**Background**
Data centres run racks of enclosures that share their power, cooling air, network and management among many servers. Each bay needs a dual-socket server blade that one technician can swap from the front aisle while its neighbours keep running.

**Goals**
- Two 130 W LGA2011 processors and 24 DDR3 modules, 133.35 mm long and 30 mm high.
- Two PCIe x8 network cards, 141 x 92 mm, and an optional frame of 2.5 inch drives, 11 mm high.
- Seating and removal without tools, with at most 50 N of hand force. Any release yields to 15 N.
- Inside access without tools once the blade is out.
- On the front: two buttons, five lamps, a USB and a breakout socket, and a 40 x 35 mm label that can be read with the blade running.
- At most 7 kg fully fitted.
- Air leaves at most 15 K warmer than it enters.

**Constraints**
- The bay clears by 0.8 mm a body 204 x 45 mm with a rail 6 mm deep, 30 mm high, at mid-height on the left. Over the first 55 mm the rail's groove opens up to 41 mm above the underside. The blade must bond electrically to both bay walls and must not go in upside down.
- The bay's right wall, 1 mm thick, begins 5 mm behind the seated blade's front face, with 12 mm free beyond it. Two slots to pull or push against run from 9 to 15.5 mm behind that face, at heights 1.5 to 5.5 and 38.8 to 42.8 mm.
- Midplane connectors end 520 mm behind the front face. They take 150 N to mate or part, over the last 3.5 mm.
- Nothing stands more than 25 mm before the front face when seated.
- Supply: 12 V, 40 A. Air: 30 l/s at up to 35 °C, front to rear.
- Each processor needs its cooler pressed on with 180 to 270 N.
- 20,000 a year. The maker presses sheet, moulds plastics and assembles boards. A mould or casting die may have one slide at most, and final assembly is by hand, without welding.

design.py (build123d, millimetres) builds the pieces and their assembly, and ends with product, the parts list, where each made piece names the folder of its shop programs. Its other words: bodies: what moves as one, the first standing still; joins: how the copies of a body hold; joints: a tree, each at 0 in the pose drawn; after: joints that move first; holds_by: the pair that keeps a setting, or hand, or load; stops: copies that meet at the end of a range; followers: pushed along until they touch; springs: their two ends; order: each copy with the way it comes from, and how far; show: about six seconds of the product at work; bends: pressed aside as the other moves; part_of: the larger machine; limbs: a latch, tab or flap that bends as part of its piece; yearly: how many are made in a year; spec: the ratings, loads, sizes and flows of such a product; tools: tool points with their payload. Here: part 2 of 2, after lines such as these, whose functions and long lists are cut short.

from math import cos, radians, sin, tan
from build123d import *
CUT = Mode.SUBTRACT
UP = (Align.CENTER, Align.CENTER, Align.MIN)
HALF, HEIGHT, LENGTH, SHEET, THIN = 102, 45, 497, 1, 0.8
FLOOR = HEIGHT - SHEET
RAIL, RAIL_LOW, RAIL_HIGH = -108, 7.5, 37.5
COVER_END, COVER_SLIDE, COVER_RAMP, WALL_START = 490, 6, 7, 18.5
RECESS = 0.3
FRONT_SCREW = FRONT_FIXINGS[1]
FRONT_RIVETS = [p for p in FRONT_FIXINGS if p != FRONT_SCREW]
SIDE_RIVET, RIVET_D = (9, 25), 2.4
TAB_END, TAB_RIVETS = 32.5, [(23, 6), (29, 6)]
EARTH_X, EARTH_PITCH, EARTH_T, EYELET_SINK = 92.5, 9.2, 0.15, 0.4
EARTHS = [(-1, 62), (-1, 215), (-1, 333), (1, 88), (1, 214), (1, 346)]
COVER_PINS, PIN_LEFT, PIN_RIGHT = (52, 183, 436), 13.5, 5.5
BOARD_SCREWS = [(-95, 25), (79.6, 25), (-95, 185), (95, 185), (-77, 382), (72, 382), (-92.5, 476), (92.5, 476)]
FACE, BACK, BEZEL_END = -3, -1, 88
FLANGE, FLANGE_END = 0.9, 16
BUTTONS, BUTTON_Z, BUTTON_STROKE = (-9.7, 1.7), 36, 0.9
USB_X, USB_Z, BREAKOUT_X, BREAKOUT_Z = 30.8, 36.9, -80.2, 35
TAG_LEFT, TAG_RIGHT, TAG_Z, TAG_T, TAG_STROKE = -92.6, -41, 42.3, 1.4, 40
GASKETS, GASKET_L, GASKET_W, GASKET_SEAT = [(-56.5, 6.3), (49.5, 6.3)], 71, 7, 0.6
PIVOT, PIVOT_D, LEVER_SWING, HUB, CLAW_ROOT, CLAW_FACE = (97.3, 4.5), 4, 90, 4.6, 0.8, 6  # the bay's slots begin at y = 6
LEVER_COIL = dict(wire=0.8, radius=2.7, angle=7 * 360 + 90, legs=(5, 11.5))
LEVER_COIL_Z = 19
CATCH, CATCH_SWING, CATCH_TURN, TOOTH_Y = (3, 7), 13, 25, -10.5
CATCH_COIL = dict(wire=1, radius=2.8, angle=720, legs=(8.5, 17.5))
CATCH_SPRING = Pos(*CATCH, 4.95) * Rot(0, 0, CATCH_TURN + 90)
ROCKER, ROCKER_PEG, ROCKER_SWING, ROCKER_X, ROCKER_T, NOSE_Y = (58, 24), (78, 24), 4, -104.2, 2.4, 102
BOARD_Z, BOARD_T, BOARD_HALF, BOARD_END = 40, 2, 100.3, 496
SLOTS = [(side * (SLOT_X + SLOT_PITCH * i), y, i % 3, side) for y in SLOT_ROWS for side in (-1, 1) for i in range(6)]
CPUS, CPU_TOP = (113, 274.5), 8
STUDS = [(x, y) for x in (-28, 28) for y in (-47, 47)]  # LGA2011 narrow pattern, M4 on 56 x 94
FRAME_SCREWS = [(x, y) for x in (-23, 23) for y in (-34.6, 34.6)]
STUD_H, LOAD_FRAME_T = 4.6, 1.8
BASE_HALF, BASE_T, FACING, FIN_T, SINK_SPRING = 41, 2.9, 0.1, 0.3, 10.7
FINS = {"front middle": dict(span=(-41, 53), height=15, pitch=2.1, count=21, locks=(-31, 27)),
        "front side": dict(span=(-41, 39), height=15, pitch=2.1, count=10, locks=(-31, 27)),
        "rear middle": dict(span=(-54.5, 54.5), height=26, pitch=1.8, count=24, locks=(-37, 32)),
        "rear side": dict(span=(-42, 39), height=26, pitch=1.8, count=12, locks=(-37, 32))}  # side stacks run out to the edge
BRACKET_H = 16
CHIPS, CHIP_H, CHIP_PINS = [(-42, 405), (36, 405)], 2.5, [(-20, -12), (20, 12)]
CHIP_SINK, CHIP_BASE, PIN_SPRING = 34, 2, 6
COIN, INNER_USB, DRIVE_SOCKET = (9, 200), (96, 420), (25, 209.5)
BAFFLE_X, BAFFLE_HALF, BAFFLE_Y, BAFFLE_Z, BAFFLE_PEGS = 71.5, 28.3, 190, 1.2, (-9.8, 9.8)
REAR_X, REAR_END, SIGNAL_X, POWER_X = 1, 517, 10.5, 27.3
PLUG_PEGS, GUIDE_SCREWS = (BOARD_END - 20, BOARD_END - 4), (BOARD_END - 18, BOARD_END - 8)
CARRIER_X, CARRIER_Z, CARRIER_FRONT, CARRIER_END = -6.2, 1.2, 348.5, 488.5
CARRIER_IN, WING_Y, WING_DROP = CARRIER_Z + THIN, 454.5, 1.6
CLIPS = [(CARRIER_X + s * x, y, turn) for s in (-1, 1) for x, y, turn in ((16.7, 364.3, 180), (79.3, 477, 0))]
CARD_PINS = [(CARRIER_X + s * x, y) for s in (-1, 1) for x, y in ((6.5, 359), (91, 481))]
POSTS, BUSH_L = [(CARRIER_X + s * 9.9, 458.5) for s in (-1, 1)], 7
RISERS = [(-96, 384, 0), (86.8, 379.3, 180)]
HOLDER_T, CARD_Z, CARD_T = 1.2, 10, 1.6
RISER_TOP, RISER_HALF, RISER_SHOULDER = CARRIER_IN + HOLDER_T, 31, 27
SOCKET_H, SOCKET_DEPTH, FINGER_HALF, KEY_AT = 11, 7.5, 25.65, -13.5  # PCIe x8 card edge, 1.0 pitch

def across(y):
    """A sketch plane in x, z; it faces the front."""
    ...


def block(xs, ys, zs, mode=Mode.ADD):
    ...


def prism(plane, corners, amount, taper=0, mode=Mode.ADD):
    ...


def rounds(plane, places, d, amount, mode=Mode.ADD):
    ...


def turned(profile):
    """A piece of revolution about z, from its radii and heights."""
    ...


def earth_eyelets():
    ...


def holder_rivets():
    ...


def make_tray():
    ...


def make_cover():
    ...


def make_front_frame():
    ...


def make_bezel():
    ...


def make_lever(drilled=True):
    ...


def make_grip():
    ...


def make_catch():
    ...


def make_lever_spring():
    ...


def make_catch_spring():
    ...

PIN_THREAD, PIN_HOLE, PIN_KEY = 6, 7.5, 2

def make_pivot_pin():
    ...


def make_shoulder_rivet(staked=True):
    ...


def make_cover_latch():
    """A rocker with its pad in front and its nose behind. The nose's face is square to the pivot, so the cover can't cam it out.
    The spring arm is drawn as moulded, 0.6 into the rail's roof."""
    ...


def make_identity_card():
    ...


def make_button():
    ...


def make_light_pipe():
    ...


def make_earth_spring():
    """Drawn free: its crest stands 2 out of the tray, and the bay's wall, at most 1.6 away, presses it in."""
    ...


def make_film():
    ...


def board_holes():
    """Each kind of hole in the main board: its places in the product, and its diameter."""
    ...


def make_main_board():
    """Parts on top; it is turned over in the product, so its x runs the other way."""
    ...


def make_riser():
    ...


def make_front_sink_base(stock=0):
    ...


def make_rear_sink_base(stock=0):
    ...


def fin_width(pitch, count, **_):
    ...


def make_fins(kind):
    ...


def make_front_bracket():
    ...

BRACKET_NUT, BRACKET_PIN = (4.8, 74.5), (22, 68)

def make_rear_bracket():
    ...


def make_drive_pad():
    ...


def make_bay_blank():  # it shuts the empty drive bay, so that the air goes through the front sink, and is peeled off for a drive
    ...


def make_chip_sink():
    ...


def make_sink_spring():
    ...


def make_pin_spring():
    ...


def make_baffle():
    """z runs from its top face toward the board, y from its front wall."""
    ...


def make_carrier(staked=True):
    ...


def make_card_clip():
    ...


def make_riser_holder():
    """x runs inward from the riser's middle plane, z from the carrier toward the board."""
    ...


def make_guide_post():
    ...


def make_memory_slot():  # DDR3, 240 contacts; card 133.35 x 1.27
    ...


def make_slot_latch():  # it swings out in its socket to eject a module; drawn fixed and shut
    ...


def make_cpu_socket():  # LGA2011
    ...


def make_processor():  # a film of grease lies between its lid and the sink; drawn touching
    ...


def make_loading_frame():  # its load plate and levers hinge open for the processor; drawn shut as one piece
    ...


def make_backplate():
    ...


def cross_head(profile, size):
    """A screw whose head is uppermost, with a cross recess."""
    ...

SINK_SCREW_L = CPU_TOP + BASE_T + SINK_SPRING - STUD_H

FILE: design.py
def make_sink_screw():  # origin at the shoulder
    n = SINK_SCREW_L
    return cross_head([(0, -4), (2, -4), (2, 0), (2.5, 0), (2.5, 1.3), (2, 1.3), (2, 2.05), (2.5, 2.05), (2.5, n), (4.1, n), (4.1, n + 1.6), (3.5, n + 2.2), (0, n + 2.2)], 4.4)


def make_wafer_screw():
    return cross_head([(0, -5), (1.25, -5), (1.25, 0), (2.8, 0), (2.8, 0.3), (2.2, 0.6), (0, 0.6)], 2.6)

def make_board_screw():  # ISO 7045 M3 x 5
    return cross_head([(0, -5), (1.5, -5), (1.5, 0), (2.8, 0), (2.8, 1.1), (1.6, 2.4), (0, 2.4)], 3)


def make_rivet():
    r = RIVET_D / 2
    return turned([(0.8, 0), (1.1, 0.3), (2.2, 0.3), (2.6, 0), (r, 0), (r, -2), (2, -2), (2, -2.5), (0.8, -2.5)])


def make_eyelet():  # flush in the floor
    r, grip = RIVET_D / 2, SHEET + EARTH_T
    return turned([(0.95, -0.3), (1.25, 0), (r + 0.05 + EYELET_SINK, 0), (r, -EYELET_SINK - 0.05), (r, -grip), (2.1, -grip), (2.1, -grip - 0.5), (0.95, -grip - 0.5)])


def make_standoff():
    return turned([(1.5, 0), (2.1, 0), (2.1, 3), (1.5, 3)])


def make_clinch_pin():
    return turned([(0, 0), (1.8, 0), (1.8, SHEET), (1.5, SHEET), (1.5, 3), (0, 3)])


def make_card_pin():
    seat = CARD_Z - CARD_T / 2 - CARRIER_Z
    return turned([(0, -0.2), (2.8, -0.2), (2.8, 0), (2.15, 0), (2.15, seat), (1.4, seat), (1.4, seat + 2.5), (0.9, seat + 3.5), (0, seat + 3.5)])


def make_bush():
    with BuildPart() as bush:
        add(turned([(2.6, 0), (3.65, 0), (3.65, BUSH_L), (2.3, BUSH_L), (2.1, BUSH_L - 0.5), (2.1, 0.5)]))
        with BuildSketch():
            RegularPolygon(4.6, 6, major_radius=False)
            Circle(2.6, mode=CUT)
        extrude(amount=-0.3)
    return bush.part


def make_e_clip():  # DIN 6799, groove 4
    with BuildPart() as clip:
        add(turned([(2, 0), (4.5, 0), (4.5, 0.7), (2, 0.7)]))
        prism(Plane.XY, [(-1.7, 0), (1.7, 0), (2.4, 5), (-2.4, 5)], 0.7, mode=CUT)
    return clip.part


def make_push_pin():  # origin on the board's top face
    n = CHIP_H + CHIP_BASE + PIN_SPRING
    return turned([(0, -BOARD_T - 1.3), (1, -BOARD_T - 1.3), (1.95, -BOARD_T), (1.5, -BOARD_T), (1.5, n), (2.8, n), (2.8, n + 1.2), (0, n + 1.2)])


def make_chip():  # a film of grease lies under its sink; drawn touching
    with BuildPart() as chip:
        Box(27, 27, 1.6, align=UP)
        Box(14, 14, CHIP_H, align=UP)
    return chip.part


def make_edge_socket():  # PCIe x8, for a board of 1.57
    with BuildPart() as socket:
        Box(7.5, 56, SOCKET_H, align=UP)
        for ys in ((-FINGER_HALF - 0.15, KEY_AT - 0.85), (KEY_AT + 0.85, FINGER_HALF + 0.15)):
            block((-0.85, 0.85), ys, (SOCKET_H - SOCKET_DEPTH, SOCKET_H), CUT)
    return socket.part


def midplane_plug(x, z, end):
    """Four wafers in a shroud."""
    front = BOARD_END - 22
    block((x - 5.9, x + 5.9), (front, end), z)
    for i in range(3):
        block((x - 3.3 + 3 * i, x - 2.7 + 3 * i), (front, end - 8), (z[0], z[0] + 0.6), CUT)
    with BuildSketch(across(end)) as mouths, Locations((x, sum(z) / 2)), GridLocations(2.8, 2.4, 4, 4):
        Rectangle(1.6, 1.2)
    extrude(mouths.sketch, 5, mode=CUT)


def plug_pegs():
    rounds(Plane.XY, [(0, y) for y in PLUG_PEGS], 2.1, -BOARD_T + 0.2)


def make_signal_connector():
    with BuildPart() as plug:
        midplane_plug(0, (12, 0), REAR_END)
        plug_pegs()
    return plug.part


def make_power_connector():
    with BuildPart() as plug:
        block((-6, 6), (BOARD_END - 22, BOARD_END + 4), (0, 12))
        for x in (-2.85, 2.85):
            prism(Plane.XY.offset(1), [(x - 1.4, BOARD_END), (x + 1.4, BOARD_END), (x + 1.4, REAR_END - 2), (x + 0.5, REAR_END), (x - 0.5, REAR_END), (x - 1.4, REAR_END - 2)], 10)
        plug_pegs()
    return plug.part


def make_guide_block():
    with BuildPart() as guide:
        block((-4.4, 4.4), (BOARD_END - 22, REAR_END), (0, 12))
        with Locations(Pos(0, REAR_END, 6) * Rot(90, 0, 0)):
            Cone(4, 2, 3.5, align=UP, mode=CUT)
            Cylinder(2, 24, align=UP, mode=CUT)
        rounds(Plane.XY, [(0, y) for y in GUIDE_SCREWS], 2.5, 5, CUT)  # M2.5
    return guide.part


def make_mezzanine_card():
    x, y, _ = RISERS[0]
    edge, low, high = x + CARD_T / 2 + SOCKET_H, CARD_Z - CARD_T / 2, CARD_Z + CARD_T / 2
    front, end = CLIPS[0][1] - 13.9, CLIPS[1][1] + 13.9
    with BuildPart() as card:
        prism(Plane.XY.offset(low), [(edge + 0.5, front), (-8, front), (-8, end), (-100, end), (-100, 425), (edge + 0.5, 425)], CARD_T)
        for ys in ((-FINGER_HALF, KEY_AT - 0.95), (KEY_AT + 0.95, FINGER_HALF)):
            block((edge - SOCKET_DEPTH, edge + 1), [y - v for v in ys], (low, high))
        rounds(Plane.XY.offset(low), CARD_PINS[:2], 3, CARD_T, CUT)
        rounds(Plane.XY.offset(low), POSTS[:1], 8.5, CARD_T, CUT)
        block((-66, -36), (425, 455), (high, high + 3))
        for i in range(9):
            block((-66 + 3.6 * i, -64.8 + 3.6 * i), (425, 455), (high, high + 10))
    return card.part


def make_card_connector():
    with BuildPart() as plug:
        midplane_plug(-12.4, (CARD_Z + CARD_T / 2, CARD_Z + 12.8), REAR_END)
    return plug.part


def make_usb_socket():  # USB-A, opening 12.5 x 5.1; the mouth faces -y
    z = BOARD_Z - USB_Z
    with BuildPart() as socket:
        block((-6.55, 6.55), (FACE, 11), (z - 2.85, z + 2.85))
        block((-6.55, 6.55), (2, 11), (0, 1))
        block((-6.25, 6.25), (FACE, 6), (z - 2.55, z + 2.55), CUT)
        block((-5.55, 5.55), (FACE + 0.5, 6), (z + 0.1, z + 1.95))
    return socket.part


def make_upright_usb():  # USB-A, opening 12.5 x 5.1
    with BuildPart() as socket:
        Box(5.7, 13.1, 14, align=UP)
        block((-2.55, 2.55), (-6.25, 6.25), (5, 14), CUT)
        block((0.1, 1.95), (-5.55, 5.55), (5, 13.5))
    return socket.part


def make_breakout_socket():
    z = BOARD_Z - BREAKOUT_Z
    with BuildPart() as socket:
        with BuildSketch(across(FACE - 0.5)), Locations((0, z)):
            RectangleRounded(23.5, 5.1, 1)
            RectangleRounded(22.5, 4.1, 0.6, mode=CUT)
        extrude(amount=-8)
        block((-11.75, 11.75), (3, 14), (0, z + 2.55))
        block((-9.5, 9.5), (FACE + 0.5, 3), (z - 0.6, z + 0.6))
    return socket.part


def make_drive_socket():  # takes the adapter board that comes with the drives; 40 contacts at 0.8
    with BuildPart() as socket:
        Box(6, 18, 5, align=UP)
        block((-2.2, 2.2), (-8.3, 8.3), (1.5, 5), CUT)
        block((-1, 1), (-7.8, 7.8), (1.5, 4.6))
    return socket.part


def make_switch():
    z = BOARD_Z - BUTTON_Z
    with BuildPart() as switch:
        block((-3.7, 3.7), (5, 9), (0, 7.4))
        rounds(across(5), [(0, z)], 3.6, -1.5 - BUTTON_STROKE, CUT)
    return switch.part


def make_plunger():  # it sits 0.4 pressed, and so holds the button out
    with BuildPart() as plunger:
        rounds(across(3), [(0, BOARD_Z - BUTTON_Z)], 3.5, -3.5)
    return plunger.part


def make_cell_holder():  # its two spring contacts are left out
    with BuildPart() as holder:
        add(turned([(0, 0), (11.2, 0), (11.2, 5), (10.05, 5), (10.05, 1.2), (0, 1.2)]))
        for s in (-1, 1):
            block((s * 9.6, s * 10.5), (-2, 2), (4.4, 5))
    return holder.part


def make_coin_cell():  # CR2032
    return turned([(0, 0), (10, 0), (10, 3.2), (0, 3.2)])


def make_gasket():
    with BuildPart() as gasket:
        with BuildSketch():
            RectangleRounded(GASKET_L, GASKET_W - 0.2, 2)
        extrude(amount=-1)
    return gasket.part


def on_board(x, y, h=0, turn=0):
    """A place on the main board's parts side, h above it."""
    return Pos(x, y, BOARD_Z - h) * Rot(0, 180, 0) * Rot(0, 0, turn)


def on_sink(cpu, x=0, y=0, h=0):
    return on_board(0, cpu, CPU_TOP) * Pos(x, y, h)


def fins_place(cpu, kind, side):
    width = fin_width(**FINS[kind])
    x = side * (BASE_HALF - width / 2)
    return on_sink(cpu, x - width / 2, 0, BASE_T) * Plane.YZ.location


def riser_place(x, y, turn):
    return Pos(x, y, RISER_TOP) * Rot(0, 0, turn) * Plane((-CARD_T / 2, 0, 0), (0, -1, 0), (1, 0, 0)).location


def slot_place(x, y, side):
    return on_board(x, y, turn=0 if side < 0 else 180)


def in_wall(x, y, z, way):
    return Pos(x, y, z) * Rot(0, 90 * way, 0)


if __name__ == "__main__":
    earth, clip, rivet, shoulder_rivet, clinch_pin = make_earth_spring(), make_card_clip(), make_rivet(), make_shoulder_rivet(), make_clinch_pin()
    slot, latch, screw, wafer, edge_socket = make_memory_slot(), make_slot_latch(), make_board_screw(), make_wafer_screw(), make_edge_socket()
    sink_screw, sink_spring, e_clip, standoff, button = make_sink_screw(), make_sink_spring(), make_e_clip(), make_standoff(), make_button()
    front_side, rear_side, baffle, riser, holder = make_fins("front side"), make_fins("rear side"), make_baffle(), make_riser(), make_riser_holder()
    studs = [(x, y + c) for c in CPUS for x, y in STUDS]
    push_pins = board_holes()["push pin"][0]
    assembly = Compound(children=[
        Location() * make_tray(),  # Tray-1
        Location() * make_cover(),  # Cover-1
        Pos(0, CPUS[0] + 27, THIN) * make_bay_blank(),  # Bay blank-1
        Location() * make_front_frame(),  # Front frame-1
        Location() * make_bezel(),  # Bezel-1
        Location() * make_lever(),  # Lever-1
        Location() * make_grip(),  # Lever grip-1
        Pos(*PIVOT, LEVER_COIL_Z) * make_lever_spring(),  # Lever spring-1
        Pos(*PIVOT, FLANGE) * make_pivot_pin(),  # Pivot pin-1
        *[Pos(*p, HEIGHT) * wafer for p in (PIVOT, FRONT_SCREW)],  # Wafer screw
        Location() * make_catch(),  # Catch-1
        CATCH_SPRING * make_catch_spring(),  # Catch spring-1
        Pos(*CATCH, FLANGE + SHEET) * shoulder_rivet,  # Shoulder rivet-1
        *[in_wall(RAIL + SHEET, *p, 1) * shoulder_rivet for p in (ROCKER, ROCKER_PEG)],  # Shoulder rivet
        Location() * make_cover_latch(),  # Cover latch-1
        Location() * make_identity_card(),  # Identity card-1
        *[Pos(x, BACK, BUTTON_Z) * Rot(90, 0, 0) * button for x in BUTTONS],  # Button
        Location() * make_light_pipe(),  # Light pipe-1
        *[Pos(*p, FLANGE + GASKET_SEAT) * make_gasket() for p in GASKETS],  # Gasket

        *[Pos(side * EARTH_X, y, FLOOR) * Rot(0, 0, 90 - 90 * side) * earth for side, y in EARTHS],  # Earth spring
        *[Pos(*p, HEIGHT) * make_eyelet() for p in earth_eyelets()],  # Eyelet
        *[Pos(*p, HEIGHT) * rivet for p in FRONT_RIVETS],  # Rivet
        in_wall(RAIL, *SIDE_RIVET, -1) * rivet,  # Rivet
        *[in_wall(HALF, *p, 1) * rivet for p in TAB_RIVETS],  # Rivet
        *[Pos(*p, CARRIER_Z) * Rot(180, 0, 0) * rivet for p in holder_rivets()],  # Rivet
        *[in_wall(x, y, z, way) * clinch_pin for x, z, way in ((RAIL, PIN_LEFT, 1), (HALF, PIN_RIGHT, -1)) for y in COVER_PINS],  # Clinch pin
        *[Pos(*p, HEIGHT) * Rot(180, 0, 0) * standoff for p in BOARD_SCREWS + POSTS],  # Standoff
        Pos(0, 0, FLOOR - RECESS - 0.25) * make_film(),  # Insulating film-1
        on_board(0, 0, -BOARD_T) * make_main_board(),  # Main board-1
        *[on_board(*p) * screw for p in BOARD_SCREWS],  # Screw
        *[on_board(*p, LOAD_FRAME_T) * screw for p in board_holes()["frame"][0]],  # Screw
        *[slot_place(x, y, side) * slot for x, y, colour, side in SLOTS if colour == 0],  # Green memory slot
        *[slot_place(x, y, side) * slot for x, y, colour, side in SLOTS if colour == 1],  # Blue memory slot
        *[slot_place(x, y, side) * slot for x, y, colour, side in SLOTS if colour == 2],  # Black memory slot
        *[on_board(x, y, turn=turn) * latch for x, y, *_ in SLOTS for turn in (0, 180)],  # Slot latch
        *[on_board(0, y) * make_cpu_socket() for y in CPUS],  # Processor socket
        *[on_board(0, y, 3.4) * make_processor() for y in CPUS],  # Processor
        *[on_board(0, y) * make_loading_frame() for y in CPUS],  # Loading frame
        *[on_board(0, y, -BOARD_T) * make_backplate() for y in CPUS],  # Backplate
        on_sink(CPUS[0]) * make_front_sink_base(),  # Front sink base-1
        on_sink(CPUS[1]) * make_rear_sink_base(),  # Rear sink base-1
        fins_place(CPUS[0], "front middle", 0) * make_fins("front middle"),  # Front middle fins-1
        *[fins_place(CPUS[0], "front side", s) * front_side for s in (-1, 1)],  # Front side fins
        fins_place(CPUS[1], "rear middle", 0) * make_fins("rear middle"),  # Rear middle fins-1
        *[fins_place(CPUS[1], "rear side", s) * rear_side for s in (-1, 1)],  # Rear side fins
        on_sink(CPUS[0], h=BASE_T) * make_front_bracket(),  # Front drive bracket-1
        on_sink(CPUS[0], h=BASE_T) * make_rear_bracket(),  # Rear drive bracket-1
        on_sink(CPUS[0], *BRACKET_PIN, BASE_T + BRACKET_H - SHEET) * clinch_pin,  # Clinch pin
        on_sink(CPUS[0], 0, -43.7, BASE_T + BRACKET_H) * make_drive_pad(),  # Drive pad-1
        *[on_board(*p, STUD_H) * sink_screw for p in studs],  # Sink screw
        *[on_board(*p, CPU_TOP + BASE_T) * sink_spring for p in studs],  # Sink spring
        *[on_board(*p, STUD_H + 1.32) * e_clip for p in studs],  # E-clip
        on_board(*CHIPS[0]) * make_chip(),  # Chipset-1
        on_board(*CHIPS[1]) * make_chip(),  # Network chip-1
        *[on_board(*p, CHIP_H) * make_chip_sink() for p in CHIPS],  # Chip sink
        *[on_board(*p) * make_push_pin() for p in push_pins],  # Push pin
        *[on_board(*p, CHIP_H + CHIP_BASE) * make_pin_spring() for p in push_pins],  # Pin spring
        *[on_board(x, 0) * make_switch() for x in BUTTONS],  # Switch
        *[on_board(x, 0) * make_plunger() for x in BUTTONS],  # Switch plunger
        on_board(USB_X, 0) * make_usb_socket(),  # USB socket-1
        on_board(*INNER_USB) * make_upright_usb(),  # Inner USB socket-1
        on_board(BREAKOUT_X, 0) * make_breakout_socket(),  # Breakout socket-1
        on_board(*DRIVE_SOCKET) * make_drive_socket(),  # Drive socket-1
        on_board(*COIN) * make_cell_holder(),  # Cell holder-1
        on_board(*COIN, 1.2) * make_coin_cell(),  # Coin cell-1
        *[on_board(REAR_X + s * SIGNAL_X, 0) * make_signal_connector() for s in (-1, 1)],  # Signal connector
        *[on_board(REAR_X + s * POWER_X, 0) * make_power_connector() for s in (-1, 1)],  # Power connector
        on_board(REAR_X, 0) * make_guide_block(),  # Guide block-1
        *[Pos(REAR_X, y, BOARD_Z + BOARD_T) * wafer for y in GUIDE_SCREWS],  # Wafer screw
        *[on_board(*p) * make_guide_post() for p in POSTS],  # Guide post
        *[Pos(s * BAFFLE_X, BAFFLE_Y, BAFFLE_Z) * baffle for s in (-1, 1)],  # Air baffle
        Location() * make_carrier(),  # Carrier-1
        *[Pos(x, y, CARRIER_IN) * Rot(0, 0, turn) * clip for x, y, turn in CLIPS],  # Card clip
        *[Pos(*p, CARRIER_Z) * make_card_pin() for p in CARD_PINS],  # Card pin
        *[Pos(*p, CARRIER_Z) * make_bush() for p in POSTS],  # Guide bush
        *[Pos(x, y, CARRIER_IN) * Rot(0, 0, turn) * holder for x, y, turn in RISERS],  # Riser holder
        *[riser_place(*p) * riser for p in RISERS],  # Riser
        *[on_board(x, y, turn=180 - turn) * edge_socket for x, y, turn in RISERS],  # Edge socket
        *[riser_place(*p) * Pos(0, RISER_TOP - CARD_Z, CARD_T) * Rot(0, 0, -90) * edge_socket for p in RISERS],  # Edge socket
        Location() * make_mezzanine_card(),  # Mezzanine card-1
        Location() * make_card_connector(),  # Card connector-1
    ])


def copies(name, *numbers):
    """copies("Pin", 3) are the first three pins, copies("Pin", 4, 6) the fourth to the sixth."""
    first, last = (1, *numbers)[-2:]
    return [f"{name}-{i}" for i in range(first, last + 1)]


def made(name, material, finish, **more):
    return {name: {"folder": name.lower().replace(" ", "_"), "material": material, "finish": finish, **more}}


def bought(name, what, material, finish, **more):
    return {name: {"bought": what, "material": material, "finish": finish, **more}}


def thread(male, d, pitch, z0, z1, x=0, y=0):
    return {"male": male, "d": d, "pitch": pitch, "from": [x, y, z0], "to": [x, y, z1]}


def put(names, way, travel, **more):
    return {"put": names if isinstance(names, list) else [names], "from": way, "travel": travel, **more}


def leg_tips(place, wire, radius, angle, legs):
    rise = (wire + 0.05) * angle / 360
    return [list((place * p).position) for p in (Pos(radius, -legs[0], 0), Rot(0, 0, angle) * Pos(radius, legs[1], rise))]


STEEL, STAINLESS, GREEN, BLACK = "galvanised steel DX51D", "stainless spring steel 301", "#6fd23c plastic", "black plastic"
ABOVE, BELOW, FRONT, REAR, LEFT, RIGHT = [0, 0, 1], [0, 0, -1], [0, -1, 0], [0, 1, 0], [-1, 0, 0], [1, 0, 0]
DIMM, TACT = "DDR3 DIMM socket, 240 contacts, with latches", "right-angle tactile switch 12 V 50 mA, travel 1.3"
PUSHES = [(1, "identify"), (2, "power")]
slots = [f"{colour} memory slot-{i}" for colour in ("Green", "Blue", "Black") for i in range(1, 9)]
soldered = [*slots, *copies("Processor socket", 2), "Chipset-1", "Network chip-1", *copies("Switch", 2), "USB socket-1", "Inner USB socket-1", "Breakout socket-1", "Drive socket-1", "Cell holder-1", *copies("Edge socket", 2)]
pressed_in = [*copies("Signal connector", 2), *copies("Power connector", 2)]
front_fins, rear_fins = ["Front middle fins-1", *copies("Front side fins", 2)], ["Rear middle fins-1", *copies("Rear side fins", 2)]
lever_legs, catch_legs = leg_tips(Pos(*PIVOT, LEVER_COIL_Z), **LEVER_COIL), leg_tips(CATCH_SPRING, **CATCH_COIL)


def sink_steps(name, base, fins, more, first):
    four = lambda piece: copies(piece, first, first + 3)
    return [{"group": name, "steps": [{"put": [base]}, *[put(f, BELOW, 30) for f in fins], *more, put(four("Sink spring"), BELOW, 30), put(four("Sink screw"), BELOW, 40),
                                      *[put(clip, FRONT, 8) for clip in four("E-clip")]]}, put("@" + name, BELOW, 45)]


product = {
    "name": "Dual-socket server blade",
    "yearly": 20000,
    "part_of": "blade enclosure",
    "pieces": {
        **made("Tray", STEEL, "zinc steel"), **made("Cover", STEEL, "zinc steel"), **made("Carrier", STEEL, "zinc steel", set=True),
        **made("Front frame", STEEL, "zinc steel", threads=[thread(False, 2.5, 0.45, FLOOR, FLOOR - 1.8, *FRONT_SCREW)]),
        **made("Front drive bracket", STEEL, "zinc steel"), **made("Rear drive bracket", STEEL, "zinc steel"),
        **made("Earth spring", STAINLESS, "stainless steel", flexible=True), **made("Card clip", STAINLESS, "stainless steel", flexible=True),
        **made("Bezel", "PC-ABS V0", BLACK), **made("Lever", "zinc", "black paint"), **made("Lever grip", "PC-ABS V0", GREEN), **made("Catch", "PC V0", GREEN),
        **made("Cover latch", "acetal (POM)", GREEN), **made("Identity card", "PC-ABS V0", GREEN, flexible=True), **made("Button", "PC V0", "#303030 plastic"), **made("Light pipe", "PC", "clear"),
        **made("Air baffle", "PC-ABS V0", "#242426 plastic"), **made("Riser holder", "PC-ABS V0", GREEN), **made("Insulating film", "PC V0", BLACK), **made("Drive pad", "foam", "black rubber"),
        **made("Bay blank", "foam", "black rubber"),
        **made("Lever spring", "spring steel", "steel"), **made("Catch spring", "spring steel", "steel"), **made("Sink spring", "spring steel", "steel"), **made("Pin spring", "stainless steel 304", "stainless steel"),
        **made("Pivot pin", "cold-heading steel C10C", "zinc steel", threads=[thread(False, 2.5, 0.45, FLOOR - FLANGE, FLOOR - FLANGE - PIN_THREAD)]),
        **made("Shoulder rivet", "cold-heading steel C10C", "zinc steel", set=True),
        **made("Guide post", "cold-heading steel C10C", "zinc steel", threads=[thread(True, 3, 0.5, -0.5, -5)]),
        **made("Front sink base", "copper", "copper"), **made("Rear sink base", "copper", "copper"), **made("Chip sink", "aluminium 6063-T6", "aluminium"),
        **{k: v for kind in FINS for k, v in made(f"{kind.capitalize()} fins", "copper", "copper").items()},
        **made("Main board", "FR4", "green"), **made("Riser", "FR4", "green"),
        **bought("Screw", "pan head screw ISO 7045 M3 x 5", "steel", "zinc steel", threads=[thread(True, 3, 0.5, 0, -5)]),
        **bought("Wafer screw", "wafer head screw M2.5 x 5, class 10.9, with a locking patch", "steel", "zinc steel", threads=[thread(True, 2.5, 0.45, 0, -5)]),
        **bought("Sink screw", "captive shoulder screw M4, shoulder 5 x 17", "steel", "nickel", threads=[thread(True, 4, 0.7, 0, -4)]),
        **bought("Rivet", "tubular rivet 2.4, grip 2", "steel", "zinc steel", set=True),
        **bought("Eyelet", "countersunk hollow rivet 2.4, grip 1.15", "steel", "zinc steel", set=True),
        "Standoff": {"bought": "STANDOFF M3x3"}, "E-clip": {"bought": "DIN6799 4"},
        **bought("Clinch pin", "self-clinching pin 3 x 3", "steel", "zinc steel"), **bought("Card pin", "self-clinching locating standoff 4.2 x 8", "steel", "zinc steel"),
        **bought("Guide bush", "self-clinching unthreaded standoff, bore 4.2 x 7", "steel", "zinc steel"),
        **bought("Push pin", "heat sink push pin 3 x 14", "PA6", "white plastic", flexible=True),
        **bought("Gasket", "fabric-over-foam EMI gasket 7 x 1", "foam", "#a9a399 plastic"),
        **bought("Green memory slot", DIMM, "PA6-GF30 V0", "#5fbf86 plastic", grams=9), **bought("Blue memory slot", DIMM, "PA6-GF30 V0", "#1f3fb0 plastic", grams=9),
        **bought("Black memory slot", DIMM, "PA6-GF30 V0", BLACK, grams=9), **bought("Slot latch", DIMM, "PA6 V0", "#efeadc plastic"),
        **bought("Processor socket", "LGA2011 socket", "PPS-GF40", BLACK, grams=22), **bought("Processor", "8-core processor LGA2011 130 W", "copper", "nickel", grams=50),
        **bought("Loading frame", "LGA2011 narrow loading mechanism", "stainless steel 304", "stainless steel", threads=[thread(False, 4, 0.7, STUD_H, 0, *p) for p in STUDS]),
        **bought("Backplate", "LGA2011 narrow backplate, insulated", "steel", "zinc steel", threads=[thread(False, 3, 0.5, BOARD_T - 0.1, -1.4, *p) for p in FRAME_SCREWS]),
        **bought("Chipset", "chipset BGA 27 x 27 8 W", "FR4", "#20402c plastic", grams=4), **bought("Network chip", "dual 10 Gb network controller BGA 27 x 27 6 W", "FR4", "#20402c plastic", grams=4),
        **bought("Switch", TACT, "PA6 V0", BLACK), **bought("Switch plunger", TACT, "PA6 V0", BLACK),
        **bought("USB socket", "USB-A socket, right-angle", "steel", "nickel", grams=2), **bought("Inner USB socket", "USB-A socket, upright", "steel", "nickel", grams=2),
        **bought("Breakout socket", "36-way shielded I/O socket", "steel", "nickel", grams=4), **bought("Drive socket", "board-to-board socket, 40 contacts at 0.8", "PA6-GF30 V0", BLACK, grams=1),
        **bought("Cell holder", "CR2032 holder with both contacts", "PA6 V0", BLACK), **bought("Coin cell", "CR2032 lithium cell 3 V", "stainless steel 304", "stainless steel", grams=3),
        **bought("Signal connector", "midplane signal connector, right-angle, compliant press-fit pins", "PBT-GF30 V0", "#80858f plastic", grams=14),
        **bought("Power connector", "midplane power connector 2 x 40 A, compliant press-fit pins", "PBT-GF30 V0", "#80858f plastic", grams=14),
        **bought("Guide block", "midplane guide socket for a 4 mm pin", "zinc", "#80858f paint", threads=[thread(False, 2.5, 0.45, 0, 5, 0, y) for y in GUIDE_SCREWS]),
        **bought("Edge socket", "PCIe x8 card edge socket", "PA6-GF30 V0", BLACK, grams=6),
        **bought("Mezzanine card", "network mezzanine card 12 V 12 W, midplane connector 43 long", "FR4", "#1d6b45 plastic", grams=90), **bought("Card connector", "network mezzanine card 12 V 12 W, midplane connector 43 long", "PBT-GF30 V0", "#80858f plastic", grams=14)},
    "bodies": {"chassis": ["Tray-1"], "lever": ["Lever-1", "Lever grip-1"], "catch": ["Catch-1"], "cover": ["Cover-1", "Bay blank-1"], "cover latch": ["Cover latch-1"], "card": ["Identity card-1"],
               **{f"{name} {body}": [f"{piece}-{i}"] for i, name in PUSHES for body, piece in (("button", "Button"), ("plunger", "Switch plunger"))}},
    "joins": [
        *[[c, "Tray-1", "stake"] for c in copies("Shoulder rivet", 2, 3)], ["Shoulder rivet-1", "Front frame-1", "stake"],
        # Standoffs, pins and bushes are self-clinching: the sheet flows into an undercut, where plain press fits are drawn
        *[[c, "Tray-1", "press"] for c in copies("Standoff", 10) + copies("Clinch pin", 6)], ["Clinch pin-7", "Rear drive bracket-1", "press"],
        ["Insulating film-1", "Tray-1", "glue"], ["Bay blank-1", "Cover-1", "glue"], ["Drive pad-1", "Front drive bracket-1", "glue"], *[[c, "Front frame-1", "glue"] for c in copies("Gasket", 2)],
        ["Bezel-1", "Front frame-1", "snap"], ["Lever grip-1", "Lever-1", "glue"], ["Coin cell-1", "Cell holder-1", "snap"],
        *[[c, "Main board-1", "solder"] for c in soldered], *[[c, "Main board-1", "press"] for c in pressed_in], *[[c, "Main board-1", "snap"] for c in copies("Push pin", 4)],
        *[[c, "Front sink base-1", "solder"] for c in front_fins + ["Front drive bracket-1", "Rear drive bracket-1"]], *[[c, "Rear sink base-1", "solder"] for c in rear_fins],
        *[[c, "Carrier-1", "stake"] for c in copies("Card clip", 4)], *[[c, "Carrier-1", "press"] for c in copies("Card pin", 4) + copies("Guide bush", 2)],
        *[[f"Edge socket-{i + 2}", f"Riser-{i}", "solder"] for i in (1, 2)], *[[f"Riser-{i}", f"Riser holder-{i}", "snap"] for i in (1, 2)],
        ["Card connector-1", "Mezzanine card-1", "solder"], *[["Mezzanine card-1", c, "snap"] for c in copies("Card clip", 2)]],
    "joints": [
        {"name": "release", "type": "hinge", "on": "chassis", "moves": "catch", "at": [*CATCH, 3], "axis": BELOW, "range": [0, CATCH_SWING]},
        # Only opening needs the catch pushed first; in closing, the lever's ramp pushes it aside
        {"name": "eject", "type": "hinge", "on": "chassis", "moves": "lever", "at": [*PIVOT, HEIGHT / 2], "axis": ABOVE, "range": [0, LEVER_SWING], "after": {"release": CATCH_SWING}, "holds_by": ["Catch-1", "Lever-1"]},
        {"name": "unlatch", "type": "hinge", "on": "chassis", "moves": "cover latch", "at": [ROCKER_X + ROCKER_T / 2, *ROCKER], "axis": RIGHT, "range": [0, ROCKER_SWING]},
        # The slide ends where the pins meet the slots' ramps; up these the cover then lifts off
        {"name": "cover slide", "type": "slide", "on": "chassis", "moves": "cover", "at": [0, LENGTH / 2, 0], "axis": REAR, "range": [0, COVER_SLIDE], "after": {"unlatch": ROCKER_SWING}, "holds_by": ["Cover latch-1", "Cover-1"]},
        {"name": "pull card", "type": "slide", "on": "chassis", "moves": "card", "at": [(TAG_LEFT + TAG_RIGHT) / 2, 0, TAG_Z + 0.5], "axis": FRONT, "range": [0, TAG_STROKE], "holds_by": ["Identity card-1", "Front frame-1"]},
        *[{"name": name + joint, "type": "slide", "on": "chassis", "moves": name + body, "at": [BUTTONS[i - 1], y, BUTTON_Z], "axis": REAR, "range": [0, BUTTON_STROKE]}
          for i, name in PUSHES for joint, body, y in (("", " button", 0), (" switch", " plunger", 5))]],
    "stops": [{"joint": "eject", "at": 0, "between": ["Lever-1", "Bezel-1"]}, {"joint": "eject", "at": LEVER_SWING, "between": ["Lever-1", "Tray-1"]},
              *[{"joint": "release", "at": at, "between": ["Catch-1", "Front frame-1"]} for at in (0, CATCH_SWING)],
              *[{"joint": "unlatch", "at": at, "between": ["Cover latch-1", "Shoulder rivet-3"]} for at in (0, ROCKER_SWING)],
              *[{"joint": "cover slide", "at": at, "between": ["Cover-1", "Clinch pin-2"]} for at in (0, COVER_SLIDE)],
              *[{"joint": "pull card", "at": at, "between": ["Identity card-1", "Front frame-1"]} for at in (0, TAG_STROKE)],
              *[{"joint": name, "at": at, "between": pair} for i, name in PUSHES
                for at, pair in ((0, [f"Button-{i}", "Bezel-1"]), (BUTTON_STROKE, [f"Button-{i}", f"Switch plunger-{i}"]))]],  # the plunger has then bottomed in its switch
    "springs": [{"copy": "Lever spring-1", "from": ["lever", lever_legs[0]], "to": ["chassis", lever_legs[1]]},
                {"copy": "Catch spring-1", "from": ["catch", catch_legs[0]], "to": ["chassis", catch_legs[1]]}],
    "limbs": [{"name": "spring arm", "of": "Cover latch-1", "box": [[ROCKER_X - 1, 100, 24], [ROCKER_X + ROCKER_T + 1, 126, 38]], "at": [ROCKER_X, 100, 28], "axis": LEFT, "range": [0, 16]}],
    "followers": [{"joint": "spring arm", "between": ["spring arm", "Tray-1"], "toward": -1},
                  *[{"joint": name + " switch", "between": [f"Switch plunger-{i}", f"Button-{i}"], "toward": -1} for i, name in PUSHES]],
    # Of the card, only the detent's bridge bends
    "bends": [["Identity card-1", "Front frame-1"], ["Identity card-1", "Bezel-1"]],
    "order": [
        {"put": ["Tray-1"]}, put(copies("Standoff", 10), ABOVE, 10), put(copies("Clinch pin", 3), LEFT, 5), put(copies("Clinch pin", 4, 6), RIGHT, 5),
        put(copies("Earth spring", 3), LEFT, 15), put(copies("Earth spring", 4, 6), RIGHT, 15),
        put(copies("Eyelet", 12), ABOVE, 5), {"put": ["Cover latch-1"], "path": [[15, 0, 0], [0, 0, -50]]}, put(copies("Shoulder rivet", 2, 3), RIGHT, 15), put("Insulating film-1", BELOW, 50),
        {"group": "front", "steps": [
            {"put": ["Front frame-1"]}, put(copies("Gasket", 2), BELOW, 5), {"put": ["Catch-1"], "path": [[0, 0, 2.8], [0, -25, 0]]}, {"put": ["Catch spring-1"], "path": [[0, 0, 8], [0, 30, 0]]},
            {"put": ["Shoulder rivet-1"], "path": [[0, 0, 12], [0, 30, 0]]}, put("Identity card-1", ABOVE, 10)]},
        put("@front", FRONT, 70), put(copies("Rivet", 3), ABOVE, 6), put("Rivet-4", LEFT, 6), put(copies("Rivet", 5, 6), RIGHT, 6),

        {"group": "board", "steps": [
            {"put": ["Main board-1"]}, put(slots + copies("Slot latch", 48), BELOW, 25), put([c for c in soldered if c not in slots] + copies("Switch plunger", 2), BELOW, 25), *[put(c, BELOW, 25) for c in pressed_in],
            put("Guide block-1", BELOW, 25), put(copies("Wafer screw", 3, 4), ABOVE, 10), put("Coin cell-1", BELOW, 10), put(copies("Backplate", 2), ABOVE, 10),
            # The loading frames are screwed on open, and the processors laid in afterwards
            put(copies("Processor", 2), BELOW, 15), put(copies("Loading frame", 2), BELOW, 15), put(copies("Screw", 9, 16), BELOW, 15),
            put(copies("Chip sink", 2), BELOW, 20), put(copies("Pin spring", 4), BELOW, 20), put(copies("Push pin", 4), BELOW, 25)]},

        {"put": ["@board"], "path": [[0, 20, 0], [0, 0, -2], [0, 500, 0]]}, put(copies("Screw", 8), BELOW, 45), put(copies("Guide post", 2), BELOW, 45), put("Wafer screw-2", ABOVE, 10),
        {"group": "bezel", "steps": [{"put": ["Bezel-1"]}, put(copies("Button", 2), REAR, 15), put("Light pipe-1", REAR, 15)]}, put("@bezel", FRONT, 30),
        {"group": "lever", "steps": [{"put": ["Lever-1"]}, put("Lever grip-1", REAR, 10), put("Lever spring-1", REAR, 20)]},
        put("@lever", RIGHT, 110), put("Pivot pin-1", BELOW, 50), put("Wafer screw-1", ABOVE, 10),
        {"group": "rear bracket", "steps": [{"put": ["Rear drive bracket-1"]}, put("Clinch pin-7", ABOVE, 5)]},
        *sink_steps("front sink", "Front sink base-1", front_fins, [put("Front drive bracket-1", BELOW, 30), put("@rear bracket", BELOW, 30), put("Drive pad-1", BELOW, 10)], 1),
        *sink_steps("rear sink", "Rear sink base-1", rear_fins, [], 5),
        put(copies("Air baffle", 2), BELOW, 45),
        {"group": "left riser", "steps": [{"put": ["Riser-1"]}, put("Edge socket-3", RIGHT, 10), put(["Mezzanine card-1", "Card connector-1"], RIGHT, 15)]},
        {"group": "right riser", "steps": [{"put": ["Riser-2"]}, put("Edge socket-4", LEFT, 10)]},
        {"group": "carrier", "steps": [
            {"put": ["Carrier-1"]}, put(copies("Card pin", 4) + copies("Guide bush", 2), BELOW, 15), put(copies("Card clip", 4), ABOVE, 10), put(copies("Riser holder", 2), ABOVE, 10),
            put(copies("Rivet", 7, 10), BELOW, 6), put(["@left riser"], ABOVE, 35), put(["@right riser"], ABOVE, 35)]},
        put("@carrier", BELOW, 45),
        {"group": "cover", "steps": [{"put": ["Cover-1"]}, put("Bay blank-1", ABOVE, 15)]},
        {"put": ["@cover"], "path": [[0, COVER_SLIDE, 0], [0, COVER_RAMP, -COVER_RAMP], [0, 0, -20]]}],
    "show": [{"move": {"release": CATCH_SWING}, "seconds": 0.4}, {"move": {"eject": LEVER_SWING}, "seconds": 1.3}, {"move": {"eject": 0}, "seconds": 1.3}, {"move": {"release": 0}, "seconds": 0.3},
             {"move": {"power": BUTTON_STROKE}, "seconds": 0.3}, {"light": True, "seconds": 0.6}, {"move": {"power": 0}, "seconds": 0.2}, {"move": {"pull card": TAG_STROKE}, "seconds": 0.9}, {"move": {"pull card": 0}, "seconds": 0.7}],
    # The lever's load ends at its claws, in the bay's wall, which is no part of the blade
    "spec": {"size": [None, None, HEIGHT], "volts": 12, "watts": 430, "mates": [["Rear drive bracket-1", "M3"]],
             "swap": {"pull": FRONT, "grip": "Lever-1", "release": "release", "tools": False},
             "air": {"in": FRONT, "watts": 430, "rise": 12, "m_s": 3.3, "inlet": 35},
             "loads": [{"joint": "eject", "newtons": 50}]}}
